Subject: Cordless cap lamp for hard hats

We supply quarries, tunnel crews and metal mines. None of these sites has firedamp, so we need no explosion rating. Crews are tired of belt batteries whose cables snag. We want a rechargeable LED cap lamp that sits complete on the front of the hat, and expect to sell 100,000 a year.

It must light a whole shift with some reserve: 13 hours on a charge, with a spot of at least 3,000 lux at 1 m and some spill for the feet. It should weigh no more than 220 g and stay within 85 mm wide, 105 mm deep (hat fitting included) and 75 mm high.

Our hats have a slotted bracket, open below, for a flat blade 20 mm wide and 1.2 mm thick, with room for 45 mm of it. The bracket's front plate is 1 to 3 mm thick. The wearer must be able to aim the beam anywhere from 15° below to 20° above level, and it must stay there under jolts of 3 g.

Our charging racks give 5 V, 1 A through a 3.5 x 1.35 mm barrel plug, 11 mm long. A flat lamp must be full in 8 hours, and must show when it is.

Lamps work outdoors in sun and down to -20 °C, and are hosed clean: IP65. Gloved hands switch them, with 5 N at most. The front window must take a 100 N thumb push with the lamp held in the hand, and be replaceable on site without tools.

Our works has a toolroom, plastic and rubber moulding, machining, die casting, sheet metal, heat treatment, electroplating, painting and electronics assembly. Catalogue suppliers cover the rest.

**Design reasoning**

**Thirteen hours within 220 g**

An efficient 1 W white LED gives about 120 lm at 350 mA. Thirteen hours of that takes 4.6 Ah. One 18650 cell of 3.4 Ah would last under 10 hours. Two of 2.6 Ah hold 5.2 Ah and weigh 90 g. A third would bring the finished lamp to about 244 g, so two it is.

I wire them in parallel. At 3.7 V a simple current limiter can feed the LED, and a linear charger can fill the cells from 5 V. In series they would need a converter to charge from the rack. The price is a light that fades from about half charge, because the LED takes about 3.1 V and the limiter needs about 0.6 V for itself.

**Where the cells go**

The cells lie crosswise behind the lamp head, one above the other. The head is 66 mm across, so the height is already spent and stacking adds only 1.4 mm. Side by side, front to back, they would add 18.6 mm to a depth of 92 mm and break the 105 mm limit. Upright, 65 mm of cell under a 14 mm charging socket passes 75 mm before any wall is counted.

One body therefore carries a round cup in front and a box 72.4 x 24 mm behind. The lamp's axis is 33 mm above the foot's sole, so bezel and foot stand level on a bench. A hole 4 mm across joins the two rooms for the LED's leads.

**A spot from one emitter**

A solid collimating lens of this diameter would be a thick, heavy moulding that cools slowly. A thin parabolic reflector does the job with a wall of about 1.2 mm. Its focal length is 4.45 mm and its mouth 50.4 mm. It catches light that leaves the emitter more than 39° off the axis, which is cos² 39° = 60 % of an even emitter's output. The rest is the spill. Low stipple round the LED hole blurs rings in the beam.

The reflector is PC-ABS, chrome-plated on the works' own line. Vacuum-deposited aluminium reflects more; I accept about 30 % less beam.

Two posts on the reflector carry an aluminium spreader with the LED's star on it, so one moulding sets both mirror and focus. The star's own back has 3.1 cm². At 10 W/m²K, 0.8 W of heat would put it 250 K above the air. The spreader's 30 cm² brings that to about 27 K above the air in the closed cup. That air warms up too, so the star's temperature is to be measured in a lit lamp. A silicone ring in front insulates the solder joints and presses the star on to the spreader.

**A window that comes out by hand**

A welded lens would seal, but could not be changed on site. A screwed bezel can be undone by hand, and six low pads give the grip. The flat PC lens lies flush with the cup's rim, so one gasket with two narrow beads seals both joints. At a fifth squeeze and a modulus of 1.5 MPa, 349 mm of bead 1.2 mm wide presses with about 125 N.

A 100 N thumb push over a 10 mm circle puts about 38 MPa into the 2 mm lens, against a yield of about 60 MPa. The reflector's 1.2 mm flange, which carries the lens 2 mm inside its seat, sees about 8 MPa with the gasket's 60 N on the lens added.

**Closing the box and holding the pack**

The cover is clear blue PC. Charge lights on the board are to shine through it, so they need no window of their own. Four screws outside the gasket pull it down until plastic meets plastic. That fixes the gasket's squeeze at 2 mm to 1.6 mm, however hard the screws are driven.

Foam in the foot is squeezed from 5 to 3.3 mm and pushes the pack up against an ABS tray. The tray carries the control board, and the cover's inner lip holds the board's edge. One stack thus locates pack, tray and board without further screws.

**Switch and charging port**

A latching push switch of 2 N stands on the board under a silicone boot, whose dome adds about 1 N. The upright barrel socket is 13.8 mm tall, which is why the cover's middle rises to 17 mm while its shoulders stay at 10 mm. A captive silicone flap closes the port with a plug 0.3 mm larger a side than its hole.

**Aim and grip on the hat**

If only the head tilted, its wires would have to flex through a sealed joint. I tilt the whole lamp on a steel yoke instead. Detents would give steps, so friction holds the angle. On each side, four disc springs press the yoke's arm on the cover with 105 N. A shoulder screw sets their squeeze at 0.4 mm, so 0.05 mm of wear costs only about an eighth of the force. The friction is 2 x 105 N x (2.7 + 1.6 mm) x 0.25 = 0.23 Nm. The lamp's weight needs 0.05 Nm, and 3 g needs 0.15 Nm.

The yoke ends in the 20 x 1.2 mm blade. It leans 20°, so the closed lamp looks down by that much; opening the yoke by 47° raises the beam to 27° above level. A spring finger cut from the blade pinches the bracket's front plate.

**Tools for 100,000 a year**

- The plastics are injection moulded. The body is ASA for sunlight, and parts at the lamp's axis so that the cup's outside thread releases. The bezel is an impact-grade PP, tough at -20 °C and elastic enough to be pushed off its threaded core.
- The silicone parts are compression moulded.
- Clip and spreader come from progressive dies. The clip is then hardened.
- Foam, label and insulating paper are cut on steel-rule dies.

Cells, LED star, switch, socket, thermistor, screws, inserts and disc springs are bought.

**Order of assembly**

1. Lay the foam in the box. Stick the paper rings on the cells' plus ends, weld on the strips, glue on the thermistor and drop in the pack.
2. Screw ring, star and spreader to the reflector. Seat this in the cup with its leads fed through to the box.
3. Add lens, gasket and bezel.
4. Lay in the tray with six leads in its notches. Set the board, with switch and socket already soldered, on it and solder the leads from above.
5. Fit inserts, boot, flap and gasket to the cover, and screw it down.
6. Fit the clip with its springs and shoulder screws, then the label.

**Check against the brief**

- Mass: met, 199 g as drawn; that leaves 21 g of the 220 g for the board's small parts.
- Size: met, 73.5 x 92 x 67.5 mm with the clip closed, and about 94 mm deep and 73 mm high with the beam level. Raised 20°, it takes about 110 mm and 85 mm; whether the limits cover that is an open question to the buyer.
- Run time: not shown. 5.2 Ah / 0.35 A = 15 h counts on full current, which the cells can't drive below about 3.7 V. The spot at 13 h must be worked out from their discharge curve, then tested; if it falls under 3,000 lux, the limiter must give way to a step-up/down driver. At -20 °C the cells give less, so that is to be tested.
- Spot: to be tested. I estimate 4,000 lux, but an emitter that sits 0.2 mm low could halve it, so the star's height needs an incoming check.
- Charging: 8 hours not shown yet, as the margin rests on a guessed finish. At 0.75 A the bulk would take 6.9 h, and the slow finish would bring it to about 8.4 h. The board's charger is therefore to be set to 0.9 A, which the rack's 1 A allows: 5.2 Ah / 0.9 A = 5.8 h, and with 1.5 h for the finish 7.3 h. To keep this up when an adapter sags to 4.75 V, I allow charger, socket and leads a drop of 0.55 V together, since the cells fill to 4.2 V. The charger's heat, a fifth more than at 0.75 A, has to be tested beside the cells, and so has the time to full, since the finish is an estimate and a hot charger may cut its current. Lights are to show charging and full; like charger and limiter, they aren't in the model yet and must be laid out before release. The rack's plug fits, with 8.5 mm of its barrel in the socket.
- Aim: met, 20° below to 27° above level.
- Hold at 3 g: to be tested. The friction is enough as long as its coefficient stays above about 0.17.
- Bracket: blade met, 20 x 1.2 mm and 42.5 mm long. The grip on 1 to 3 mm plates is to be tested; on a 3 mm plate the finger's tip may touch the box in the last degrees of closing.
- Switch force: about 3 N, to be tested with the boot.
- Window: push met by calculation; replacement by hand met.
- IP65, sun and -20 °C: to be tested.

Two weak spots remain. Off the hat, nothing stops the yoke until it meets the bezel at 158°; the cover needs a stop beyond 47°. And the hinge lies well in front of the blade, so a pull on the body can cock the blade in its slot; instructions, still to be written, must say to raise the beam first, until a glove gets round the yoke, and to lift the lamp off by the yoke's rear end.

design.py (build123d, millimetres) builds the pieces and their assembly, and ends with product, the parts list, where each made piece names the folder of its shop programs. Its other words: bodies: what moves as one, the first standing still; joins: how the copies of a body hold; joints: a tree, each at 0 in the pose drawn; holds_by: the pair that keeps a setting, or hand, or load; flexible: thin and springy; stops: copies that meet at the end of a range; followers: pushed along until they touch; cables: drawn only; order: each copy with the way it comes from, and how far; show: about six seconds of the product at work; comes_out: pulls right out; limbs: a latch, tab or flap that bends as part of its piece; yearly: how many are made in a year; spec: the ratings, loads, sizes and flows of such a product; lead: screwed in along its way. Part 1 of 2:

FILE: design.py
"""Cordless LED cap lamp: a lamp cup on a battery box, with a clear cover and a tilting helmet clip."""

import math

from build123d import *


DRAFT = 1
LEAN = math.tan(math.radians(DRAFT))
WALL = 1.8
UP = (Align.CENTER, Align.CENTER, Align.MIN)
DOWN = (Align.CENTER, Align.CENTER, Align.MAX)

# Lamp head: radii about the lamp's axis, and depths behind the bezel's face
AXIS_Z = 33
BEZEL_R, BEZEL_FRONT_R, BEZEL_L, BEZEL_EDGE = 33, 32.8, 15.3, 1.8
OPENING_R, DISH, LIP = 26, 2.3, 3.1  # the face slopes in toward the opening
GRIPS, GRIP_H, GRIP_ANGLE, GRIP_TIP_R, GRIP_ROUND = 6, 0.4, 7, 26.8, 6.5
SCALLOP_AT, SCALLOP_L, SCALLOP_ROUND = 2.9, 14.5, 5  # the hollows between the grips
SEAL_T, SQUEEZE = 2, 0.2  # the gaskets, 40 Shore A and greased, lose a fifth of their thickness
SEAL_BEADS, SEAL_W, SEAL_WEB = (26.7, 28.9), 1.2, 1
LENS_R, LENS_T = 28, 2
GATE_FLAT = LENS_R - 0.5  # on the rims of lens and reflector: the gate's stub clears the cup, and the gasket's bead stays on the lens
LENS_AT = LIP + SEAL_T * (1 - SQUEEZE)  # flush with the cup's rim, so that one gasket seals both
FLANGE_AT, FLANGE_T = LENS_AT + LENS_T, 1.2
SEAT_AT, SEAT_R, MOUTH_R = FLANGE_AT + FLANGE_T, 27.2, 28.2
NECK_R, PITCH, TURNS, THREAD_AT = 29.6, 3, 2.5, 6.2  # a round thread, which the PP bezel strips off its core as a cap does
THREAD_H, CREST_R, FLANK, THREAD_PLAY = 0.95, 0.7, 40, 0.25
COLLAR_R, COLLAR_AT, COLLAR_L = 32.5, 15.5, 1.4
BOWL = [(30.2, COLLAR_AT + COLLAR_L), (26, 34), (17.3, 48)]
BOWL_INSIDE = [(26.9, 25), (24.1, 34), (15.7, 47.2)]
BOWL_BACK = 46  # the top of the bowl ends in front of the cover
KEY_W, KEY_L = 1.4, 1.5  # keeps the reflector from turning

FOCAL, MIRROR_R, THROAT_R = 4.45, 25.2, 8.8  # the focus lies on the emitter, at the centre of its dome
VERTEX = FLANGE_AT + MIRROR_R**2 / (4 * FOCAL)
STIPPLE_RINGS, STIPPLE_PITCH, STIPPLE_H = (9.2, 10, 10.8, 11.5, 12.2, 12.9, 13.5), 1.25, 0.12
STAR_AT, STAR_R, STAR_T, NOTCH_AT, NOTCH_R = 40.5, 10, 1.6, 9.5, 1.6  # 20 mm LED star
LED_R, LED_H, LEG_SPAN, PAD_AT, PAD_ANGLES = 4, 2.6, 14.5, 8.2, (-120, -60)  # the emitter, and the pads that take its leads
RING_R, RING_T, RING_ROOM_R, RING_ROOM_H, RING_WAY = 12.5, 2.6, 7.6, 1.9, 4  # roofs the star's legs and joints, and presses it on its spreader
THROAT_AT = STAR_AT - 2.2  # the mirror ends at its focal plane, clear of the solder
SPREADER_AT, POST_X, POST_R = STAR_AT + STAR_T, 13.5, 2.3
SPREADER_T, SPREADER_HALF, WING_W, WING_L, WING_ANGLE = 1, 12, 22, 22, 62
LUG_W, LUG_X, LUG_ROUND = 8, 17, 1.5

# Battery box and cover: from the middle of the seam between them
BOX_Y, SEAM_Z = 59, 47
BOX_W, BOX_D, BOX_H, BOX_EDGE = 72.4, 24, 44, 3
PARTING, PANEL_X = AXIS_Z - SEAM_Z, 32.8  # the parting line runs out along the axis level and up the corners
FOOT_W, FOOT_SLOPE = 30, 16
TONGUE_IN, TONGUE_H, GASKET_W = 0.75, 1.5, 1.2
GROOVE_IN, GROOVE_W, GROOVE_LIP = 0.5, 1.6, 1  # the cover's groove holds the gasket and takes the tongue; its inner lip holds the board down
GASKET_IN = GROOVE_IN + GROOVE_W / 2
NIBS, NIB_PITCH, NIB_D = 6, 12, 1.8  # keep the gasket in its groove
BOSS_X, BOSS_Y, BOSS_R, BOSS_HOLE = 23.5, 15, 3.3, 11.5
BOSSES = [(sx * BOSS_X, sy * BOSS_Y) for sy in (-1, 1) for sx in (1, -1)]
PILOT_D, CLEAR_D = 1.85, 2.5  # for thread-forming screws of 2.2
WIRE_HOLE_D, WIRE_HOLE_Z = 4, -5
COVER_W, COVER_D, SHOULDER_H, COVER_EDGE, ROOF = 73.4, 25, 10, 1.2, 2
CROWN_W, CROWN_H, CROWN_FRONT = 24.4, 17, -17
EAR_R, EAR_H, EAR_SEAT, EAR_BORE = 3.6, 4.3, 2.4, 4.6
PIVOT_Y, PIVOT_Z, BARREL_R, HUB_X, HUB_R = -17, 11, 4.3, 12.3, 3.5
INSERT_D, INSERT_L, INSERT_HOLE, PIVOT_THREAD = 3.5, 5, 6.3, 2.5  # for M2.5 heat-set inserts
BUTTON_X, BUTTON_HOLE_R, DOME_R, CAP_R, CAP_H, RECESS = 26, 6, 7.2, 3.4, 2.4, 0.3
FLAP_Y, FLAP_W, FLAP_H, FLAP_END, FLAP_TAB = -5, 8, 3.4, -9.3, 2.5
PORT_X, PORT_D, STUD_X, STUD_D, FLAP_HINGE = -4.5, 5.2, 3.6, 2.4, 1.5
TIGHT = 0.3  # rubber necks and plugs are so much larger a side than their holes
WINDOW_X, WINDOW_Y = 6.5, 2.5  # a shallow dimple marks the place of the charge lights
LABEL_W, LABEL_H, LABEL_T, LABEL_Z = 17, 26, 0.1, -17.5

# Inside the box
CELL_D, CELL_L, POLE_H = 18.6, 65.2, 0.3  # flat-top 18650 cells at their largest size
PAPER_R, PAPER_BORE_R, PAPER_T = 8.7, 4, 0.3  # between the plus strip and the rims of the cans
DECK_Z, DECK_T = -4.7, 1.2  # the retainer's deck lies between the pack and the board
SADDLES, SADDLE_PITCH, SADDLE_H = 6, 10, 4.5
WIRE_WAYS, WAY_W = [(-30, -1), (0, -1), (30, -1), (-10, 1)], 4  # notches in the retainer: x, and front or rear
CELL_Z = [DECK_Z - 1.5 * CELL_D, DECK_Z - CELL_D / 2]  # the pad lifts the pack off the floor, and presses pack, retainer and board against the cover
BEAD_D, BEAD_L, BEAD_X, BEAD_Y = 2.2, 5, -10, 7  # thermistor on the upper cell, below the charger
BEAD_Z = CELL_Z[1] + math.sqrt(((CELL_D + BEAD_D) / 2) ** 2 - BEAD_Y**2)
STRIP_L, STRIP_W, STRIP_T, STRIP_ROUND, STRIP_HOLE, STRIP_HOLE_AT = 28, 6, 0.2, 1, 1.4, 23.2  # the tabs end 3 below the deck
RIB_X, RIB_Y, RIB_W, RIB_TOP = 24, 6.5, 1.9, DECK_Z - SADDLE_H - 1
PACK_ENDS = (-CELL_L / 2 - 0.15, CELL_L / 2 - POLE_H + PAPER_T + 0.15)  # end ribs meet the cans' bottoms and shoulders, beside poles and strips
BOARD_W, BOARD_D, BOARD_T, BOARD_ROUND, BOARD_Z = 68.2, 19.8, 1.2, 1.5, -0.2
BOARD_TOP = BOARD_Z + BOARD_T
RETAINER_W = BOARD_W - 0.6  # its ends stand 0.5 clear of the box, for the gate's stub
PEGS, PEG_D, PEG_HOLE = [(-16, 6), (16, 6)], 2.2, 2.5
CELL_WIRES = [(14, -1), (-30.5, -7)]  # plus, minus
LED_WIRES = [(2, -7), (5.5, -7)]  # anode, cathode
BEAD_WIRES = [(-31, 7), (-31, 4.5)]
WIRE_D, BEAD_WIRE_D, SWITCH_HOLE, SOCKET_HOLE = 1, 0.6, 0.9, 1.3
PAD_W, PAD_D, PAD_T, PAD_ROUND = 24, 16, 5, 1  # silicone foam in the foot; the lower cell squeezes it by a third
SWITCH_W, SWITCH_H, SWITCH_OUT, SWITCH_TRAVEL, STEM_W, SWITCH_PIN, SWITCH_ROW = 5.8, 7, 10, 2, 2.8, 2, 4.5
SOCKET_W, SOCKET_H, SOCKET_TAG = 6.4, 13.8, 2.3  # upright socket for a 3.5 x 1.35 plug with an 11 mm barrel

# Helmet clip: from the pivot's axis
CLIP_T, CLIP_BEND_R, EYE_R, EYE_HOLE = 1.2, 1.8, 4, 3.2
BRIDGE_Y, BRIDGE_TOP, BRIDGE_BOTTOM, ARM_L, ARM_H, TAIL_Y = 33.6, 3, -4, 31.2, 4.7, 30
EYE = [(-EYE_R, ARM_H, 3.9), (-EYE_R, -EYE_R, 3.9), (EYE_R, -EYE_R, 3.3), (EYE_R, 0, 0.6)]  # y, z, radius
ARM = [(ARM_L, BRIDGE_TOP, 0.5), (ARM_L, ARM_H, 0.8), *EYE, (TAIL_Y, 0, 0.6), (TAIL_Y, BRIDGE_BOTTOM, 0.8)]
BLADE_W, BLADE_L, BLADE_ROUND = 20, 42.5, 3.5  # flat blade for the slot of the lamp bracket on a miner's helmet; it points down
DIP = 20  # the blade leans toward the foot, so that the shut clip dips the beam by so much
NECK_RUNS, NECK_BENDS = (1.5, 11.5, 1.5), (80, -80 - DIP)  # from the bridge to the blade
FINGER_W, FINGER_GAP, FINGER_WINDOW = 6, 1.5, 39.2  # a spring finger is cut from the blade; its shoulder rests on the bracket
FINGER_RUNS, FINGER_BENDS = (0.6, 1.2, 20, 8), (-75, 85, -32)  # it closes on the blade, and pinches brackets 1 to 3 thick with 17 to 50 N
TILT, AIM = (-2, 158), 47  # from the arms on the shoulders to the arms on the bezel; a wearer raises the beam by up to AIM
PRESS, FLAP_LIFT = 15, 120  # degrees that the button's dome and the flap's hinge bend
DISCS, DISC_R, DISC_T, DISC_FREE, DISC_SET = 4, 3, 0.3, 0.45, 0.35  # each stack is squeezed by 0.4 to 105 N: 0.23 Nm of friction against 0.05 Nm from the lamp's weight
JOURNAL_D, JOURNAL_L = 3, CLIP_T + DISCS * DISC_SET  # the pivot screw's shoulder seats on its insert, carries the eye and sets the springs

LAMP = Location((0, 0, AXIS_Z), (-90, 0, 0))
BOX = Pos(0, BOX_Y, SEAM_Z)
PIVOT = BOX * Pos(0, PIVOT_Y, PIVOT_Z)
CUP = BOX.inverse() * LAMP
HUBS = [Location((side * HUB_X, PIVOT_Y, PIVOT_Z), (0, 90 * side, 0)) for side in (1, -1)]


def polar(radius, angle):
    return radius * math.cos(math.radians(angle)), radius * math.sin(math.radians(angle))


def outline(*corners):
    """A polygon from corners (x, y, radius)."""
    with BuildSketch() as shape:
        Polygon(*[(x, y) for x, y, _ in corners], align=None)
        for x, y, radius in corners:
            if radius:
                fillet(shape.vertices().sort_by_distance((x, y, 0))[0], radius)
    return shape.sketch


def cored(d, depth):
    """A cored hole from z = 0 down, d across at its mouth."""
    with BuildPart() as hole:
        Cone(d / 2 - 0.6 * LEAN * depth, d / 2, depth, align=DOWN)
    return hole.part


def ridge_half(depth):
    """Half the width of the thread's ridge, that far under its crest."""
    flank = math.radians(FLANK)
    return (depth - CREST_R) * math.tan(flank) + CREST_R / math.cos(flank)


def thread(root, height, start, turns):
    """A right-hand ridge about Z with a round crest; it stands inward if height is negative."""
    sunk, foot = root - height / 6, ridge_half(7 / 6 * THREAD_H)
    apex = sunk + math.copysign(foot / math.tan(math.radians(FLANK)), height)
    with BuildPart() as ridge:
        with BuildLine():
            Helix(PITCH, PITCH * turns, root, center=(0, 0, start))
        with BuildSketch(Plane.XZ):
            add(outline((sunk, start - foot, 0), (apex, start, CREST_R), (sunk, start + foot, 0)))
        sweep(is_frenet=True)
    return ridge.part


def seam(inset):
    """The outline of the box's mouth, or of what lies inset inside it."""
    with BuildSketch() as mouth:
        RectangleRounded(BOX_W - 2 * inset, BOX_D - 2 * inset, max(BOX_EDGE - inset, 0.8))
    return mouth.sketch


def trough(inset):
    """The battery box with its foot, or what lies inset inside it."""
    half_d, half_w, top = BOX_D / 2 - inset, BOX_W / 2 - inset, 2 * inset
    radius = (BOX_D / 2 - BOX_H * LEAN) / (1 - LEAN) - inset
    low = inset - BOX_H + radius
    with BuildPart() as box:
        with BuildSketch(Plane.YZ):
            with BuildLine():
                Polyline((-radius, low), (-half_d - top * LEAN, top), (half_d + top * LEAN, top), (radius, low))
                ThreePointArc((radius, low), (0, low - radius), (-radius, low))
            make_face()
        extrude(amount=BOX_W, both=True)
        with BuildSketch(Plane.XZ):
            Polygon(*[(s * (half_w + z * LEAN), z) for s, z in ((1, -BOX_H), (1, top), (-1, top), (-1, -BOX_H))], align=None)
        extrude(amount=BOX_D, both=True, mode=Mode.INTERSECT)
        fillet([e for e in box.edges() if abs(e.center().X) > half_w - 2 and e.center().Z < top - 1], BOX_EDGE - inset)
        sole, flare = inset - SEAM_Z, math.tan(math.radians(FOOT_SLOPE))
        with BuildPart():
            with BuildSketch(Plane.XY.offset(sole)):
                RectangleRounded(FOOT_W - 1.5 * inset, 2 * (radius - (low - sole) * LEAN), 2.4 - inset)
            with BuildSketch(Plane.XY.offset(low)):
                RectangleRounded(FOOT_W - 1.5 * inset + 2 * (low - sole) * flare, 2 * radius, 2.4 - inset)
            loft(ruled=True)
    return box.part


def bowl(grow=0):
    """The outside of the lamp cup, about the lamp's axis."""
    arc = [(r + grow, z) for r, z in BOWL]
    back = COLLAR_AT + COLLAR_L
    with BuildPart() as cup:
        with BuildSketch(Plane.XZ):
            with BuildLine():
                Polyline(arc[-1], (0, arc[-1][1]), (0, LENS_AT), (NECK_R, LENS_AT), (NECK_R, COLLAR_AT - 0.1), (COLLAR_R, COLLAR_AT), (COLLAR_R, back - 0.2), arc[0])
                ThreePointArc(*arc)
            make_face()
        revolve(axis=Axis.Z)
    return cup.part


def cup_room():
    """The inside of the lamp cup with its key slot and wire hole, in the body's coordinates."""
    with BuildPart() as room:
        with BuildSketch(Plane.XZ):
            with BuildLine():
                Polyline(BOWL_INSIDE[-1], (0, BOWL_INSIDE[-1][1]), (0, LENS_AT), (MOUTH_R + 0.05, LENS_AT), (MOUTH_R, SEAT_AT), (SEAT_R, SEAT_AT), BOWL_INSIDE[0])
                ThreePointArc(*BOWL_INSIDE)
            make_face()
        revolve(axis=Axis.Z)
        with Locations((0, PARTING + WALL, BOWL_BACK - WALL)):
            Box(BOX_W, 20, 5, align=(Align.CENTER, Align.MAX, Align.MIN), mode=Mode.SUBTRACT)
        with Locations((0, -SEAT_R, SEAT_AT)):
            Box(KEY_W + 0.3, 1.8, KEY_L + 0.3, align=UP)
        with Locations((0, PARTING - WIRE_HOLE_Z, BOWL_BACK)):
            Cylinder(WIRE_HOLE_D / 2, 3.2, align=UP)
    return CUP * room.part


def make_body():
    front = -BOX_D / 2 - PARTING * LEAN
    with BuildPart() as body:
        add(trough(0))
        with BuildSketch(Plane.YZ):  # above the parting line the front leans the other way
            Polygon((front, PARTING), (front - PARTING * LEAN, 0), (front - 1, 0), align=None)
        extrude(amount=PANEL_X, both=True, mode=Mode.SUBTRACT)
        with BuildSketch():
            add(seam(TONGUE_IN))
        extrude(amount=TONGUE_H)
        with BuildPart():  # lamp cup
            add(CUP * bowl())
            add(CUP * thread(NECK_R, THREAD_H, THREAD_AT, TURNS))
            with BuildSketch(Plane.YZ):
                Polygon((BOWL_BACK - BOX_Y, 0), (0, 0), (0, 10), (BOWL_BACK - BOX_Y - 10 * LEAN, 10), align=None)
            extrude(amount=BOX_W, both=True, mode=Mode.SUBTRACT)
        for x, y in BOSSES:  # each boss tapers away from the face where its half of the mould begins
            with BuildSketch(Plane.XY.offset(PARTING if y < 0 else 0)):
                with Locations((x, y)):
                    Circle(BOSS_R)
                with Locations((x, y - math.copysign(2, y))):
                    Rectangle(1.5 * BOSS_R, 4)
            extrude(amount=-PARTING if y < 0 else PARTING, taper=DRAFT)
        with BuildPart(mode=Mode.SUBTRACT):  # battery room, less the ribs that hold the pack on four sides
            add(trough(WALL))
            with BuildSketch(Plane.XY.offset(-BOX_H)):
                with Locations(*[(x + math.copysign(2, x), y) for x in PACK_ENDS for y in (-RIB_Y, RIB_Y)]):
                    Rectangle(4, RIB_W)
                with GridLocations(2 * RIB_X, CELL_D + 4.3, 2, 2):
                    Rectangle(RIB_W, 4)
            extrude(amount=BOX_H + RIB_TOP, taper=DRAFT / 2, mode=Mode.SUBTRACT)
        add(cup_room(), mode=Mode.SUBTRACT)
        with Locations(*BOSSES):
            add(cored(PILOT_D, BOSS_HOLE), mode=Mode.SUBTRACT)
    return body.part


def bezel_blank(less):
    """The outside of the bezel, at the level of the grips or that much below."""
    with BuildPart() as ring:
        with BuildSketch(Plane.XZ) as section:
            rim = (BEZEL_FRONT_R - less, less - 1.3)
            Polygon((OPENING_R - 1, DISH + less), rim, (BEZEL_R - less, BEZEL_L), (OPENING_R - 1, BEZEL_L), align=None)
            fillet(section.vertices().sort_by(Axis.Y)[0], BEZEL_EDGE - less)
        revolve(axis=Axis.Z)
    return ring.part


def make_bezel():
    bore, half_step = NECK_R + THREAD_H + THREAD_PLAY, 180 / GRIPS
    apex = GRIP_TIP_R + GRIP_ROUND - GRIP_ROUND / math.sin(math.radians(half_step))
    scallop_half = polar(apex, half_step)[1]
    with BuildSketch() as grip:
        x, y = polar(25, half_step)
        Polygon((apex, 0), (apex + x, -y), (apex + x, y), align=None)
        fillet(grip.vertices().sort_by(Axis.X)[0], GRIP_ROUND)
    with BuildPart() as bezel:
        add(bezel_blank(0))
        with BuildSketch(Plane.XY.offset(SCALLOP_AT)):  # the face is sunk between the grips
            Circle(BEZEL_R + 1)
            with PolarLocations(0, GRIPS, GRIP_ANGLE):
                add(grip.sketch, mode=Mode.SUBTRACT)
        extrude(amount=-5, mode=Mode.SUBTRACT)
        for k in range(GRIPS):  # and so is the side, in scallops
            way = Vector(*polar(1, GRIP_ANGLE + (2 * k + 1) * half_step))
            with BuildSketch(Plane(way * OPENING_R, x_dir=Vector(0, 0, 1).cross(way), z_dir=way)) as scallop:
                Polygon((-scallop_half, SCALLOP_AT), (scallop_half, SCALLOP_AT), (0, SCALLOP_L), align=None)
                fillet(scallop.vertices().sort_by(Axis.Y)[-1], SCALLOP_ROUND)
            extrude(amount=10, mode=Mode.SUBTRACT)
        add(bezel_blank(GRIP_H))
        with BuildSketch(Plane.XZ):  # opening, seats of gasket and lens, bore of the thread
            Polygon((0, 0), (OPENING_R, 0), (OPENING_R, LIP), (NECK_R + 0.1, LIP), (NECK_R + 0.4, LENS_AT - 0.5), (bore - 0.09, LENS_AT), (bore + 0.07, BEZEL_L), (0, BEZEL_L), align=None)
        revolve(axis=Axis.Z, mode=Mode.SUBTRACT)
        flanks = 2 * ridge_half((THREAD_H - THREAD_PLAY) / 2)
        add(thread(bore, -THREAD_H, THREAD_AT + flanks + 0.02, TURNS - 0.5))
    return bezel.part


def make_lens():
    with BuildPart() as lens:
        Cylinder(LENS_R, LENS_T, align=UP)
        split(bisect_by=Plane.YZ.offset(GATE_FLAT), keep=Keep.BOTTOM)
    return lens.part


def make_lens_gasket():
    with BuildPart() as gasket:
        with BuildSketch(Plane.XZ):
            with Locations(*[(r, SEAL_T / 2) for r in SEAL_BEADS]):
                SlotOverall(SEAL_T, SEAL_W, rotation=90)
            with Locations((sum(SEAL_BEADS) / 2, SEAL_T / 2)):
                Rectangle(SEAL_BEADS[1] - SEAL_BEADS[0], SEAL_WEB)
        revolve(axis=Axis.Z)
    return gasket.part


def make_led_ring():
    """A rubber cap over the star: it is keyed to the reflector's posts, and its pegs stand in the star's notches."""
    with BuildPart() as ring:
        with BuildSketch():
            Circle(RING_R)
            Circle(LED_R + 0.2, mode=Mode.SUBTRACT)
            with GridLocations(2 * POST_X, 0, 2, 1):
                Circle(POST_R + 0.2, mode=Mode.SUBTRACT)
        extrude(amount=-RING_T)
        with BuildSketch():  # room for the emitter's legs, and two ways for the leads and their joints
            Circle(RING_ROOM_R)
            for angle in PAD_ANGLES:
                Rectangle(RING_R + 1, RING_WAY, rotation=angle, align=(Align.MIN, Align.CENTER))
        extrude(amount=-RING_ROOM_H, mode=Mode.SUBTRACT)
        with GridLocations(0, 2 * NOTCH_AT, 1, 2):
            Cylinder(NOTCH_R - 0.2, STAR_T - 0.4, align=UP)
    return ring.part


def make_cell_insulator():
    with BuildPart() as ring:
        with BuildSketch():
            Circle(PAPER_R)
            Circle(PAPER_BORE_R, mode=Mode.SUBTRACT)
        extrude(amount=PAPER_T)
    return ring.part


def parabola(r0, r1, focal=FOCAL, vertex=VERTEX):
    """The three Bezier points of a parabola between two radii."""
    return [((a + b) / 2, vertex - a * b / (4 * focal)) for a, b in ((r0, r0), (r0, r1), (r1, r1))]


def inside_mirror():
    """All that lies within the middle of the reflector's wall."""
    points = parabola(0, MIRROR_R + 1, FOCAL + 0.15, VERTEX + 0.7)
    with BuildPart() as inside:
        with BuildSketch(Plane.XZ):
            with BuildLine():
                Bezier(*points)
                Polyline(points[-1], (0, points[-1][1]), points[0])
            make_face()
        revolve(axis=Axis.Z)
    return inside.part

def make_reflector():
    inside = parabola(THROAT_R, MIRROR_R)
    focal, vertex = FOCAL + 0.3, VERTEX + 1.45  # the parabola that lies one wall further out
    outside = parabola(*(math.sqrt(4 * focal * (vertex - z)) for z in (THROAT_AT, SEAT_AT)), focal, vertex)
    with BuildPart() as reflector:
        with BuildSketch(Plane.XZ):
            with BuildLine():
                Bezier(*inside)
                Polyline(inside[-1], (LENS_R, FLANGE_AT), (LENS_R, SEAT_AT), outside[-1])
                Bezier(*outside)
                Polyline(outside[0], (THROAT_R, THROAT_AT), inside[0])
            make_face()
        revolve(axis=Axis.Z)
        split(bisect_by=Plane.YZ.offset(GATE_FLAT), keep=Keep.BOTTOM)
        with Locations((0, 0.5 - SEAT_R, SEAT_AT)):
            Box(KEY_W, 2.4, KEY_L, align=UP)
        with BuildPart():  # posts for the spreader
            with BuildSketch(Plane.XY.offset(SPREADER_AT)):
                with GridLocations(2 * POST_X, 0, 2, 1):
                    Circle(POST_R)
            extrude(amount=-15, taper=-DRAFT)
            add(inside_mirror(), mode=Mode.SUBTRACT)
        with Locations((-POST_X, 0, SPREADER_AT), (POST_X, 0, SPREADER_AT)):
            add(cored(PILOT_D, 6.1), mode=Mode.SUBTRACT)
        bead = Sphere(0.9, arc_size1=52, align=None, mode=Mode.PRIVATE).moved(Pos(0, 0, STIPPLE_H - 0.9))
        beads = []
        for k, r in enumerate(STIPPLE_RINGS):  # stipple round the throat
            on_wall = Plane((r, 0, VERTEX - r**2 / (4 * FOCAL)), z_dir=(-r, 0, -2 * FOCAL)).location
            count = int(2 * math.pi * r / STIPPLE_PITCH)
            beads += [Rot(0, 0, (n + k / 2) * 360 / count) * on_wall * bead for n in range(count)]
        add(beads)
    return reflector.part


def strip_middle(start, heading, runs, bends, radius):
    """Straight runs, joined by bends of that radius."""
    with BuildLine() as middle:
        at = Vector(start)
        for run, bend in zip(runs, (*bends, 0)):
            at = PolarLine(at, run, heading) @ 1
            if bend:
                at = JernArc(at, polar(1, heading), radius, bend) @ 1
                heading += bend
    return middle.wire(), at


def bent_strip(start, heading, runs, bends, radius, thickness):
    """The section of a strip: straight runs along its middle, joined by bends of that inside radius."""
    with BuildSketch() as section:
        trace(strip_middle(start, heading, runs, bends, radius + thickness / 2)[0], line_width=thickness)
    return section.sketch


def make_spreader():
    with BuildPart() as spreader:
        with BuildSketch(Plane.YZ):
            add(bent_strip((0, SPREADER_T / 2), 0, (SPREADER_HALF, WING_L), (-WING_ANGLE,), SPREADER_T, SPREADER_T))
            mirror(about=Plane.YZ)
        extrude(amount=WING_W / 2, both=True)
        fillet([e for e in spreader.edges() if abs(e.length - SPREADER_T) < 0.01 and e.center().Z < -WING_L / 2], LUG_ROUND)
        with BuildSketch():
            RectangleRounded(2 * LUG_X, LUG_W, LUG_ROUND)
        extrude(amount=SPREADER_T)
        with GridLocations(2 * POST_X, 0, 2, 1):
            Hole(CLEAR_D / 2)
    return spreader.part


def make_led_star():
    with BuildPart() as star:
        with BuildSketch():
            Circle(STAR_R)
            with PolarLocations(NOTCH_AT, 6, 30):
                SlotCenterPoint((1, 0), (2, 0), 2 * NOTCH_R, mode=Mode.SUBTRACT)
        extrude(amount=STAR_T)
        Cylinder(LED_R, LED_H, align=DOWN)
        Box(LEG_SPAN, 1.5, 0.3, align=DOWN)
        Box(2 * LED_R + 2.4, 1.5, LED_H / 2, align=DOWN)
        with Locations((0, 0, -LED_H)):
            Sphere(2.7)
    return star.part


def cover_room():
    """The inside of the cover."""
    lip = GROOVE_IN + GROOVE_W + GROOVE_LIP
    with BuildPart() as inside:
        with BuildSketch():  # rebate for the tongue, with a lead-in
            add(seam(GROOVE_IN))
        extrude(amount=BOARD_TOP)
        with BuildSketch():
            add(seam(GROOVE_IN - 0.2))
        extrude(amount=BOARD_TOP, taper=20)
        with BuildSketch():  # groove for the gasket
            add(seam(GROOVE_IN))
            add(seam(GROOVE_IN + GROOVE_W), mode=Mode.SUBTRACT)
        extrude(amount=TONGUE_H + SEAL_T * (1 - SQUEEZE))
        for width, height in ((BOX_W - 2 * lip, SHOULDER_H), (CROWN_W - 2 * ROOF, CROWN_H)):  # rooms under shoulders and crown
            with BuildPart() as room:
                with BuildSketch(Plane.XY.offset(BOARD_TOP)):
                    RectangleRounded(width, BOX_D - 2 * lip, 0.8)
                extrude(amount=height - ROOF - BOARD_TOP, taper=DRAFT)
                fillet(room.faces().sort_by(Axis.Z)[-1].edges(), ROOF / 4)
        with BuildPart(mode=Mode.SUBTRACT):  # collar that leads the socket in and steadies it
            with Locations((PORT_X, FLAP_Y, CROWN_H - ROOF)):
                Box(SOCKET_W + 3.6, SOCKET_W + 3.6, 2.5, align=DOWN)
            with BuildSketch(Plane.XY.offset(CROWN_H - ROOF)):
                with Locations((PORT_X, FLAP_Y)):
                    Rectangle(SOCKET_W + 0.7, SOCKET_W + 0.7)
            extrude(amount=-2.5, taper=-10, mode=Mode.SUBTRACT)
    return inside.part


def make_cover():
    front = -COVER_D / 2
    with BuildPart() as cover:
        with BuildSketch():
            RectangleRounded(COVER_W, COVER_D, BOX_EDGE)
        extrude(amount=SHOULDER_H, taper=DRAFT)
        fillet(cover.faces().sort_by(Axis.Z)[-1].edges(), COVER_EDGE)
        with BuildPart():  # raised middle, with a hood over the bowl and the pivot's barrel
            with BuildSketch(Plane.YZ) as side:
                Polygon((front, 0), (COVER_D / 2, 0), (COVER_D / 2 - CROWN_H * LEAN, CROWN_H), (CROWN_FRONT + 0.1, CROWN_H), (CROWN_FRONT, PIVOT_Z - BARREL_R + 0.2), (front - 0.05, 2.5), align=None)
                fillet(side.vertices().group_by(Axis.Y)[-1], 1.5)
                with Locations((PIVOT_Y, PIVOT_Z)):
                    Circle(BARREL_R)
            extrude(amount=CROWN_W, both=True)
            with BuildSketch(Plane.XZ) as ends:
                Trapezoid(CROWN_W, CROWN_H, 90 - DRAFT, align=(Align.CENTER, Align.MIN))
                fillet(ends.vertices().group_by(Axis.Y)[-1], 0.8)
            extrude(amount=COVER_D, both=True, mode=Mode.INTERSECT)
            with BuildPart(mode=Mode.SUBTRACT):  # the hood is hollow below and clears the bowl
                add(CUP * bowl(0.3))
                with BuildSketch(Plane.XY.offset(-1)):
                    with Locations((0, front - 0.6)):
                        Rectangle(CROWN_W - 3.2, 1.8)
                extrude(amount=CROWN_H - ROOF + 1, taper=DRAFT / 2)
                with BuildSketch(Plane.XY.offset(-1)):
                    with Locations((0, PIVOT_Y + 0.7)):
                        Rectangle(7, 5.6)
                extrude(amount=PIVOT_Z + 3, taper=DRAFT / 2)
                with BuildSketch(Plane.YZ):
                    Polygon((front, 0), (front, -40), (0, -40), (0, CROWN_H), (front - CROWN_H * LEAN, CROWN_H), align=None)
                extrude(amount=CROWN_W, both=True, mode=Mode.SUBTRACT)
        with Locations(*HUBS):
            Cylinder(HUB_R, 1, align=DOWN)
            Cylinder(INSERT_D / 2, INSERT_HOLE, align=DOWN, mode=Mode.SUBTRACT)
        with BuildSketch():  # screw ears
            for x, y in BOSSES:
                with Locations((x, y)):
                    Circle(EAR_R)
                with Locations((x, y - math.copysign(1.8, y))):
                    Rectangle(1.6 * EAR_R, 3.6)
        extrude(amount=EAR_H, taper=DRAFT)
        with Locations(*[(x, y, EAR_H) for x, y in BOSSES]):
            Cone(EAR_R - 0.4, EAR_R - 0.3, SHOULDER_H - EAR_H, align=UP, mode=Mode.SUBTRACT)
            add([cored(EAR_BORE, EAR_H - EAR_SEAT), cored(CLEAR_D + 0.1, EAR_H)], mode=Mode.SUBTRACT)
        add(cover_room(), mode=Mode.SUBTRACT)
        with Locations((BUTTON_X, 0, SHOULDER_H)):
            CounterBoreHole(BUTTON_HOLE_R, DOME_R + 0.8, RECESS, ROOF)
        with Locations((PORT_X, FLAP_Y, CROWN_H)):
            Hole(PORT_D / 2, ROOF)
        with Locations((STUD_X, FLAP_Y, CROWN_H)):
            Hole(STUD_D / 2, ROOF)
        with BuildSketch(Plane.XY.offset(CROWN_H)):
            with Locations((WINDOW_X, WINDOW_Y)):
                SlotOverall(6, 3, rotation=90)
        extrude(amount=-RECESS, mode=Mode.SUBTRACT)
    return cover.part


def make_cover_gasket():
    with BuildPart() as gasket:
        with BuildSketch():
            add(seam(GASKET_IN - GASKET_W / 2))
            add(seam(GASKET_IN + GASKET_W / 2), mode=Mode.SUBTRACT)
        extrude(amount=SEAL_T)
        fillet(gasket.edges().filter_by(Axis.Z, reverse=True), 0.55)
        with Locations((0, 0, SEAL_T / 2)):
            with GridLocations(NIB_PITCH, BOX_D - 2 * GASKET_IN, NIBS, 2):
                Sphere(NIB_D / 2)
            with GridLocations(BOX_W - 2 * GASKET_IN, NIB_PITCH, 2, 2):
                Sphere(NIB_D / 2)
    return gasket.part


def make_button():
    """A rubber boot: its groove grips the cover's roof, and its cap lies over the switch's stem."""
    neck, bore, skin, lip = BUTTON_HOLE_R + TIGHT, BUTTON_HOLE_R - 0.5, 0.7, TIGHT - ROOF
    ceiling = BOARD_TOP + SWITCH_OUT + 0.3 - SHOULDER_H
    with BuildPart() as button:
        with BuildSketch(Plane.XZ) as section:
            with BuildLine():
                Polyline((CAP_R, 1.1), (CAP_R, CAP_H), (0, CAP_H), (0, ceiling), (CAP_R - 0.8, ceiling), (CAP_R - 0.8, 1.1 - skin), (CAP_R, 1.1 - skin), (bore, 0.7 - skin), (bore, -ROOF - 1),
                         (neck - 0.3, -ROOF - 1), (neck + 0.5, -ROOF - 0.2), (neck + 0.5, lip), (neck, lip), (neck, -RECESS), (DOME_R, -RECESS), (DOME_R, 0.2))
                RadiusArc((DOME_R, 0.2), (CAP_R, 1.1), -20)
            make_face()
            fillet(section.vertices().group_by(Axis.Y)[-1].sort_by(Axis.X)[-1], 0.5)
        revolve(axis=Axis.Z)
        with Locations((0, 0, CAP_H - 0.6)):
            Sphere(1.3, arc_size1=20, align=None)
    return button.part


def make_flap():
    """Port flap: anchor with a barbed stud, a thin hinge, a strip with the plug, and a finger tab."""
    tab, top, lift = FLAP_END - FLAP_TAB, FLAP_H - 0.3, 0.5
    with BuildPart() as flap:
        with BuildSketch(Plane.XZ):
            Polygon((STUD_X + 2.4, 0), (STUD_X + 1.6, 1.6), (STUD_X + 1.6, FLAP_H), (FLAP_HINGE + 0.5, FLAP_H), (FLAP_HINGE + 0.5, top), (tab, top - 0.2), (tab, top - 1.4), (FLAP_END, top - 1.4),
                    (FLAP_END, lift), (FLAP_HINGE - 0.5, lift), (FLAP_HINGE - 0.5, top - 0.9), (FLAP_HINGE + 0.5, top - 0.9), (FLAP_HINGE + 0.5, 0), align=None)
        extrude(amount=FLAP_W / 2, both=True)
        with Locations((PORT_X, 0, lift)):
            Cylinder(PORT_D / 2 + TIGHT, lift + ROOF - 0.1, align=DOWN)
        chamfer(flap.edges().sort_by(Axis.Z)[0], 2 * TIGHT)
        with Locations((STUD_X, 0, 0)):
            Cylinder(STUD_D / 2 + TIGHT, ROOF, align=DOWN)
        with Locations((STUD_X, 0, -ROOF)):  # the barb is pulled through by its tail
            Cone(0.9, STUD_D / 2 + 0.8, 2, align=DOWN)
            Cylinder(0.9, 7, align=DOWN)
    return flap.part


def blade():
    """The blade and its spring finger, hanging from their root."""
    with BuildPart() as hook:
        with BuildSketch(Plane.XZ):
            for width, length, radius, mode in ((BLADE_W, BLADE_L, BLADE_ROUND, Mode.ADD), (FINGER_W + 2 * FINGER_GAP, FINGER_WINDOW, FINGER_GAP, Mode.SUBTRACT)):
                add(outline((-width / 2, 0, 0), (-width / 2, -length, radius), (width / 2, -length, radius), (width / 2, 0, 0)), mode=mode)
        extrude(amount=CLIP_T / 2, both=True)
        with BuildPart() as finger:
            with BuildSketch(Plane.YZ):
                add(bent_strip((0, 0), -90, FINGER_RUNS, FINGER_BENDS, CLIP_BEND_R, CLIP_T))
            extrude(amount=FINGER_W / 2, both=True)
            fillet(finger.edges().filter_by(lambda e: abs(e.length - CLIP_T) < 0.01).group_by(Axis.Z)[0], FINGER_GAP)
    return hook.part


def make_clip():
    neck = ((BRIDGE_Y + CLIP_T / 2, BRIDGE_BOTTOM), -90, NECK_RUNS, NECK_BENDS)
    root = strip_middle(*neck, CLIP_BEND_R + CLIP_T / 2)[1]
    with BuildPart() as clip:
        with BuildSketch(Plane.XY.offset(-10)):
            add(bent_strip((0, BRIDGE_Y + CLIP_T / 2), 0, (HUB_X - CLIP_BEND_R, BRIDGE_Y + 10), (-90,), CLIP_BEND_R, CLIP_T))
            mirror(about=Plane.YZ)
        extrude(amount=20)
        with BuildSketch(Plane.YZ):
            add(outline((BRIDGE_Y + CLIP_T, BRIDGE_TOP, 0), *ARM, (BRIDGE_Y + CLIP_T, BRIDGE_BOTTOM, 0)))
            Circle(EYE_HOLE / 2, mode=Mode.SUBTRACT)
        extrude(amount=20, both=True, mode=Mode.INTERSECT)
        with BuildSketch(Plane.YZ):
            add(bent_strip(*neck, CLIP_BEND_R, CLIP_T))
        extrude(amount=BLADE_W / 2, both=True)
        with Locations(Location((0, root.X, root.Y), (-DIP, 0, 0))):
            add(blade())
    return clip.part


def make_label():
    with BuildPart() as label:
        with BuildSketch():
            Ellipse(LABEL_H / 2, LABEL_W / 2)
        extrude(amount=LABEL_T)
    return label.part


def make_cell_strip():
    """Joins like poles of both cells; the wire is soldered in the hole of its tab."""
    with BuildPart() as strip:
        with BuildSketch():
            with Locations(((STRIP_L - STRIP_W) / 2, 0)):
                RectangleRounded(STRIP_L, STRIP_W, STRIP_ROUND)
            with Locations((STRIP_HOLE_AT, 0)):
                Circle(STRIP_HOLE / 2, mode=Mode.SUBTRACT)
        extrude(amount=STRIP_T)
    return strip.part


def make_shock_pad():
    with BuildPart() as pad:
        with BuildSketch():
            RectangleRounded(PAD_W, PAD_D, PAD_ROUND)
        extrude(amount=PAD_T)
    return pad.part


def make_retainer():
    """An insulating tray: its deck and saddles stop the pack, and its rim carries the board under the cover's lip."""
    with BuildPart() as tray:
        with BuildSketch(Plane.XY.offset(DECK_Z)):
            with GridLocations(SADDLE_PITCH, 0, SADDLES, 1):
                Rectangle(DECK_T, BOARD_D)
        extrude(amount=-SADDLE_H, taper=DRAFT)
        with Locations((0, 0, CELL_Z[1] + 0.1)):
            Cylinder(CELL_D / 2 + 0.1, BOARD_W, rotation=(0, 90, 0), mode=Mode.SUBTRACT)
        with BuildSketch(Plane.XY.offset(DECK_Z)):
            RectangleRounded(RETAINER_W, BOARD_D, BOARD_ROUND)
        extrude(amount=BOARD_Z - DECK_Z, taper=DRAFT)
        with BuildSketch(Plane.XY.offset(DECK_Z + DECK_T)):
            RectangleRounded(RETAINER_W - 2 * DECK_T - 0.2, BOARD_D - 2 * DECK_T - 0.2, 0.5)
        extrude(amount=BOARD_Z - DECK_Z, taper=-DRAFT, mode=Mode.SUBTRACT)
        with BuildSketch(Plane.XY.offset(DECK_Z)):
            with Locations(*[(x, side * BOARD_D / 2) for x, side in WIRE_WAYS]):
                RectangleRounded(WAY_W, 1.5 * WAY_W, 1)
        extrude(amount=BOARD_Z - DECK_Z, taper=-DRAFT, mode=Mode.SUBTRACT)
        with BuildSketch(Plane.XY.offset(DECK_Z)):
            with Locations(*PEGS):
                Circle(PEG_D / 2 + 0.05)
        extrude(amount=BOARD_TOP + 1 - DECK_Z, taper=DRAFT)
    return tray.part


def make_board():
    with BuildPart() as board:
        with BuildSketch():
            RectangleRounded(BOARD_W, BOARD_D, BOARD_ROUND)
            with Locations(*PEGS):
                Circle(PEG_HOLE / 2, mode=Mode.SUBTRACT)
            with Locations((BUTTON_X, 0)):
                with GridLocations(SWITCH_PIN, SWITCH_ROW, 3, 2):
                    Circle(SWITCH_HOLE / 2, mode=Mode.SUBTRACT)
            with Locations((PORT_X - SOCKET_TAG, FLAP_Y), (PORT_X + SOCKET_TAG, FLAP_Y)):
                Circle(SOCKET_HOLE / 2, mode=Mode.SUBTRACT)
            with Locations(*CELL_WIRES, *LED_WIRES):
                Circle(WIRE_D / 2, mode=Mode.SUBTRACT)
            with Locations(*BEAD_WIRES):
                Circle(BEAD_WIRE_D / 2, mode=Mode.SUBTRACT)
        extrude(amount=BOARD_T)
    return board.part


def make_cell():
    with BuildPart() as cell:
        Cylinder(CELL_D / 2, CELL_L - POLE_H, align=UP)
        chamfer(cell.edges().filter_by(GeomType.CIRCLE), 0.4)
        Cylinder(3.3, CELL_L, align=UP)
    return cell.part


def make_thermistor():
    with BuildPart() as bead:
        Cylinder(BEAD_D / 2, BEAD_L, rotation=(0, 90, 0))
        fillet(bead.edges().sort_by(Axis.X)[0], 0.4 * BEAD_D)
    return bead.part


def make_switch_body():
    with BuildPart() as body:
        Box(SWITCH_W, SWITCH_W, SWITCH_H, align=UP)
        with Locations((0, 0, SWITCH_H)):
            Box(STEM_W + 0.2, STEM_W + 0.2, 1, align=DOWN, mode=Mode.SUBTRACT)
        with Locations((0, 0, SWITCH_H - 0.7)):
            Box(STEM_W + 1.2, STEM_W + 1.2, SWITCH_TRAVEL + 1.05, align=DOWN, mode=Mode.SUBTRACT)
        with GridLocations(SWITCH_PIN, SWITCH_ROW, 3, 2):
            Box(0.6, 0.3, 3.5, align=DOWN)
    return body.part


def make_switch_stem():
    with BuildPart() as stem:
        with Locations((0, 0, SWITCH_H - 1.75)):
            Box(STEM_W + 1, STEM_W + 1, 1, align=UP)
            Box(STEM_W, STEM_W, SWITCH_OUT - SWITCH_H + 1.75, align=UP)
    return stem.part


def make_socket():
    with BuildPart() as socket:
        Box(SOCKET_W, SOCKET_W, SOCKET_H, align=UP)
        with Locations((0, 0, SOCKET_H)):
            Hole(1.95, 8.5)
        Cylinder(0.65, SOCKET_H - 1, align=UP)
        with GridLocations(2 * SOCKET_TAG, 0, 2, 1):
            Box(0.3, 1, 3, align=DOWN)
    return socket.part


def make_screw(d, length, head_d, head_h, shoulder=None):
    """A cross-recessed screw that forms its own thread, or a machine screw with a shoulder (diameter, length)."""
    tip, point = (0.4 * d, 0.1 * d) if shoulder else (0.1 * d, 0.8 * d)
    with BuildPart() as screw:
        Cylinder(head_d / 2, head_h, align=UP)
        fillet(screw.edges().sort_by(Axis.Z)[-1], head_h * 0.35)
        with BuildSketch(Plane.XZ):
            Polygon((0, 0), (0, -length), (tip, -length), (d / 2, point - length), (d / 2, 0), align=None)
        revolve(axis=Axis.Z)
        if shoulder:
            Cylinder(shoulder[0] / 2, shoulder[1], align=DOWN)
        for plane in (Plane.XZ, Plane.YZ):
            with BuildSketch(plane):
                Polygon((-0.3 * head_d, head_h), (-0.1 * head_d, head_h - 1.7), (0.1 * head_d, head_h - 1.7), (0.3 * head_d, head_h), align=None)
            extrude(amount=0.07 * head_d, both=True, mode=Mode.SUBTRACT)
    return screw.part


def make_insert():
    with BuildPart() as insert:
        Cylinder(INSERT_D / 2, INSERT_L, align=DOWN)
        Hole(PIVOT_THREAD / 2)
    return insert.part


def make_disc_spring():
    """Unloaded, about its middle; the outer edge is the lower one."""
    with BuildPart() as disc:
        with BuildSketch(Plane.XZ):
            Polygon((DISC_R, -DISC_FREE / 2), (DISC_R, DISC_T - DISC_FREE / 2), (EYE_HOLE / 2, DISC_FREE / 2), (EYE_HOLE / 2, DISC_FREE / 2 - DISC_T), align=None)
        revolve(axis=Axis.Z)
    return disc.part


def wire(colour, *points, d=WIRE_D):
    """A lead through points and directions that are given in the box's coordinates."""
    return {"d": d, "finish": f"{colour} plastic", "through": [["lamp", (BOX * Pos(at)).position, way] for at, way in points]}


def cell_wire(colour, side, pad):
    """From a strip's tab, round the upper cell's shoulder and through the retainer's notch, to the board."""
    tab = CELL_Z[0] + STRIP_HOLE_AT
    return wire(colour, ((side * (CELL_L / 2 + STRIP_T), 0, tab), (side * 0.4, -1, 0.4)), ((side * 33.4, -3.5, tab + 1.5), (0, -1, 0.3)), ((side * 33.2, -7.2, tab + 2), (-side * 0.3, -1, 0)),
                ((side * 30.5, -8.2, DECK_Z - 0.5), (-side * 0.5, 0, 1)), ((side * 29.5, -7.3, BOARD_Z - 2), (-side, 1, 0.5)), ((*pad, BOARD_Z), (0, 0, 1)))

def bead_wire(side, pad):
    """From the thermistor, through the retainer's notch and along its deck, to the board."""
    y, tray = BEAD_Y + side * 0.4, BOARD_Z - 2
    return wire("black", ((BEAD_X + BEAD_L / 2, y, BEAD_Z), (1, 0, 0.5)), ((BEAD_X + 3, y + 1, DECK_Z - 0.8), (-1, 0, 0.6)), ((BEAD_X, y + 0.9, DECK_Z + DECK_T), (-0.5, 0, 1)),
                ((BEAD_X - 5, 3.5 + side * 0.4, tray), (-1, -0.2, 0)), ((pad[0] + 2, pad[1], tray), (-1, 0, 0)), ((*pad, BOARD_Z), (0, 0, 1)), d=BEAD_WIRE_D)


def led_wire(colour, side, pad):
    """From the star, under the LED ring, in a slack loop beside the reflector, through the wire hole and the retainer's notch to the board."""
    star, x = STAR_AT - BOX_Y, side * 0.8
    way = polar(1, -PAD_ANGLES[1])
    out = [((side * r * way[0], star - 0.7, PARTING + r * way[1]), (side * way[0], 0, way[1])) for r in (PAD_AT, RING_R)]
    return wire(colour, *out, ((side * 10, star - 1, PARTING + 12), (side, -0.3, 0)), ((side * 14, star - 5, PARTING + 11), (side * 0.4, -1, 0)),
                ((side * 19, star - 13, PARTING + 10), (side * 0.5, 0, -1)), ((side * 17, star - 4, PARTING + 7), (side * -0.4, 1, 0)), ((side * 13.5, star + 2.5, PARTING + 7.5), (-side, 1, 0)),
                ((side * 7, star + 4.5, WIRE_HOLE_Z - 1), (-side, 0.2, 0)), ((x, -BOX_D / 2, WIRE_HOLE_Z), (0, 1, 0)), ((x, -8, DECK_Z + 1), (0, 0.6, 1)), ((pad[0] - 1, pad[1] + 0.5, BOARD_Z - 1.8), (1, 0, 0.3)),
                ((*pad, BOARD_Z), (0, 0, 1)))


SWITCH = BOX * Pos(BUTTON_X, 0, BOARD_TOP)
BUTTON = BOX * Pos(BUTTON_X, 0, SHOULDER_H)
FLAP = BOX * Pos(0, FLAP_Y, CROWN_H)
ARMS = [BOX * hub * Pos(0, 0, CLIP_T) for hub in HUBS]

if __name__ == "__main__":
    short_screw, cover_screw, pivot_screw = make_screw(2.2, 6.5, 4.2, 1.8), make_screw(2.2, 9.5, 4.2, 1.8), make_screw(PIVOT_THREAD, JOURNAL_L + INSERT_L, 6.8, 1, (JOURNAL_D, JOURNAL_L))
    cell, insulator, strip, insert, disc = make_cell(), make_cell_insulator(), make_cell_strip(), make_insert(), make_disc_spring()
    assembly = Compound(children=[
        BOX * make_body(),  # Body-1
        LAMP * make_bezel(),  # Bezel-1
        LAMP * Pos(0, 0, LENS_AT - SEAL_T) * make_lens_gasket(),  # Lens gasket-1
        LAMP * Pos(0, 0, LENS_AT) * make_lens(),  # Lens-1
        LAMP * make_reflector(),  # Reflector-1
        LAMP * Pos(0, 0, STAR_AT) * make_led_ring(),  # LED ring-1
        LAMP * Pos(0, 0, STAR_AT) * make_led_star(),  # LED star-1
        LAMP * Pos(0, 0, SPREADER_AT) * make_spreader(),  # Heat spreader-1
        *[LAMP * Pos(x, 0, SPREADER_AT + SPREADER_T) * short_screw for x in (POST_X, -POST_X)],  # Spreader screw
        *[BOX * Location((-CELL_L / 2, 0, z), (0, 90, 0)) * cell for z in CELL_Z],  # Cell
        *[BOX * Location((CELL_L / 2 - POLE_H, 0, z), (0, 90, 0)) * insulator for z in CELL_Z],  # Cell insulator
        *[BOX * Location((x, 0, CELL_Z[0]), (0, -90, 0)) * strip for x in (CELL_L / 2 + STRIP_T, -CELL_L / 2)],  # Cell strip
        BOX * Pos(BEAD_X, BEAD_Y, BEAD_Z) * make_thermistor(),  # Thermistor-1
        BOX * Pos(0, 0, WALL - SEAM_Z) * make_shock_pad(),  # Shock pad-1
        BOX * make_retainer(),  # Cell retainer-1
        BOX * Pos(0, 0, BOARD_Z) * make_board(),  # Control board-1
        SWITCH * make_switch_body(),  # Switch body-1
        SWITCH * make_switch_stem(),  # Switch stem-1
        BOX * Pos(PORT_X, FLAP_Y, BOARD_TOP) * make_socket(),  # Charging socket-1
        BOX * Pos(0, 0, TONGUE_H - SEAL_T * SQUEEZE) * make_cover_gasket(),  # Cover gasket-1
        BOX * make_cover(),  # Cover-1
        *[BOX * hub * insert for hub in HUBS],  # Pivot insert
        *[BOX * Pos(x, y, EAR_SEAT) * cover_screw for x, y in BOSSES],  # Cover screw
        BUTTON * make_button(),  # Button-1
        FLAP * make_flap(),  # Port flap-1
        PIVOT * make_clip(),  # Helmet clip-1
        *[arm * Pos(0, 0, (k + 0.5) * DISC_SET) * Rot(180 * k, 0, 0) * disc for arm in ARMS for k in range(DISCS)],  # Disc spring
        *[arm * Pos(0, 0, DISCS * DISC_SET) * Rot(0, 0, 20) * pivot_screw for arm in ARMS],  # Pivot screw
        BOX * Location((BOX_W / 2 + LABEL_Z * LEAN, 0, LABEL_Z), (0, 90 + DRAFT, 0)) * make_label(),  # Label-1
    ])

GREY, RUBBER = "#565958 plastic", "#626567 rubber"
product = {
    "name": "Cordless LED cap lamp",
    "yearly": 100000,
    "pieces": {
        "Body": {"folder": "body", "material": "ASA", "finish": GREY},
        "Bezel": {"folder": "bezel", "material": "PP", "finish": GREY},  # a UV-stabilised impact copolymer of PP, tough to -20 C
        "Lens gasket": {"folder": "lens_gasket", "material": "silicone", "finish": "#c8741e rubber"},
        "Lens": {"folder": "lens", "material": "PC", "finish": "clear"},
        "Reflector": {"folder": "reflector", "material": "PC-ABS", "finish": "chrome"},
        "LED ring": {"folder": "led_ring", "material": "silicone", "finish": "white rubber"},
        "Heat spreader": {"folder": "heat_spreader", "material": "aluminium 5052-H32", "finish": "aluminium"},  # heat paste lies between it and the star
        "Cell strip": {"folder": "cell_strip", "material": "nickel silver", "finish": "nickel silver"},
        "Cell insulator": {"folder": "cell_insulator", "material": "card", "finish": "#4f6b5c card"},  # self-adhesive fish paper
        "Shock pad": {"folder": "shock_pad", "material": "foam", "finish": "black foam"},  # self-adhesive silicone foam
        "Cell retainer": {"folder": "cell_retainer", "material": "ABS", "finish": "black plastic"},
        "Control board": {"folder": "control_board", "material": "FR4", "finish": "green"},
        "Cover gasket": {"folder": "cover_gasket", "material": "silicone", "finish": "white rubber"},
        "Cover": {"folder": "cover", "material": "PC", "finish": "clear #0078e6"},
        "Button": {"folder": "button", "material": "silicone", "finish": RUBBER},
        "Port flap": {"folder": "port_flap", "material": "silicone", "finish": RUBBER},
        "Helmet clip": {"folder": "helmet_clip", "material": "stainless steel 420", "finish": "stainless steel"},
        "Label": {"folder": "label", "material": "PET", "finish": "white plastic"},
        "LED star": {"bought": "white LED 1 W 350 mA on a 20 mm aluminium star", "material": "aluminium", "finish": "white", "grams": 1.5},
        "Cell": {"bought": "lithium-ion cell 18650, 3.7 V 2.6 Ah, flat top, sleeved", "material": "steel", "finish": "nickel", "grams": 45},  # two in parallel: 5.2 Ah
        "Thermistor": {"bought": "NTC thermistor 10 k, epoxy bead on insulated leads", "material": "epoxy", "finish": "black plastic", "grams": 0.1},
        "Switch body": {"bought": "PCB latching push switch 5.8 x 5.8, self-locking, 2 N", "material": "pa66", "finish": "black plastic", "grams": 0.4},
        "Switch stem": {"bought": "PCB latching push switch 5.8 x 5.8, self-locking, 2 N", "material": "pom", "finish": "white plastic", "grams": 0.05},
        "Charging socket": {"bought": "upright DC barrel socket 3.5 x 1.35, for boards, 12 V 1 A", "material": "pbt", "finish": "black plastic", "grams": 0.7},
        "Spreader screw": {"bought": "TAPPING 2.2x6.5"},
        "Cover screw": {"bought": "TAPPING 2.2x9.5", "material": "stainless steel", "finish": "stainless steel"},
        "Pivot insert": {"bought": "INSERT M2.5x5"},
        "Pivot screw": {"bought": "shoulder screw 3 x 2.6, M2.5 x 5, cross-recessed wafer head, with nylon locking patch", "material": "stainless steel", "finish": "stainless steel", "grams": 0.6,
                        "threads": [{"male": True, "d": PIVOT_THREAD, "pitch": 0.45, "from": [0, 0, -JOURNAL_L], "to": [0, 0, -JOURNAL_L - INSERT_L]}]},
        "Disc spring": {"bought": "disc spring 6 x 3.2 x 0.3, stainless, 110 N", "material": "stainless spring steel", "finish": "stainless steel", "grams": 0.05, "flexible": True},
    },
    "bodies": {"lamp": ["Body-1"], "bezel": ["Bezel-1"], "clip": ["Helmet clip-1"], "stem": ["Switch stem-1"]},
    "joins": [
        *[[f"Cell strip-{a}", f"Cell-{b}", "weld"] for a in (1, 2) for b in (1, 2)],
        *[[f"Cell insulator-{n}", f"Cell-{n}", "glue"] for n in (1, 2)],
        ["Thermistor-1", "Cell-2", "glue"],
        ["Shock pad-1", "Body-1", "glue"],
        ["Switch body-1", "Control board-1", "solder"],
        ["Charging socket-1", "Control board-1", "solder"],
        *[[f"Pivot insert-{n}", "Cover-1", "press"] for n in (1, 2)],  # knurled, and sunk in hot
        ["Button-1", "Cover-1", "snap"],
        ["Port flap-1", "Cover-1", "snap"],
        ["Label-1", "Body-1", "glue"],
    ],
    "joints": [
        {"name": "tilt", "type": "hinge", "on": "lamp", "moves": "clip", "at": PIVOT.position, "axis": [1, 0, 0], "range": TILT, "holds_by": ["Disc spring-1", "Helmet clip-1"]},
        {"name": "switch", "type": "slide", "on": "lamp", "moves": "stem", "at": SWITCH.position, "axis": [0, 0, -1], "range": [0, SWITCH_TRAVEL]},
        {"name": "unscrew", "type": "screw", "on": "lamp", "moves": "bezel", "at": LAMP.position, "axis": [0, -1, 0], "pitch": PITCH, "range": [0, 360 * TURNS], "comes_out": True,
         "holds_by": ["Lens gasket-1", "Bezel-1"]},
    ],
    "limbs": [
        {"name": "flap", "of": "Port flap-1", "box": [[FLAP_END - FLAP_TAB - 1, -FLAP_W, -ROOF], [FLAP_HINGE, FLAP_W, FLAP_H + 1]], "at": (FLAP * Pos(FLAP_HINGE, 0, FLAP_H - 0.7)).position, "axis": [0, 1, 0], "range": [0, FLAP_LIFT]},
        {"name": "press", "of": "Button-1", "box": [[-CAP_R - 0.3, -CAP_R - 0.3, 0], [CAP_R + 0.3, CAP_R + 0.3, CAP_H + 1]], "at": (BUTTON * Pos(-DOME_R, 0, 0)).position, "axis": [0, 1, 0], "range": [0, PRESS]},
    ],
    "followers": [{"joint": "switch", "between": ["Switch stem-1", "press"], "toward": -1}],  # while the lamp is on, the stem stays latched 1.3 in
    "stops": [{"joint": "tilt", "at": end, "between": ["Helmet clip-1", stop]} for end, stop in zip(TILT, ("Cover-1", "Bezel-1"))],
    "cables": [cell_wire("red", 1, CELL_WIRES[0]), cell_wire("black", -1, CELL_WIRES[1]), led_wire("red", -1, LED_WIRES[0]), led_wire("black", 1, LED_WIRES[1]),
               bead_wire(1, BEAD_WIRES[0]), bead_wire(-1, BEAD_WIRES[1])],
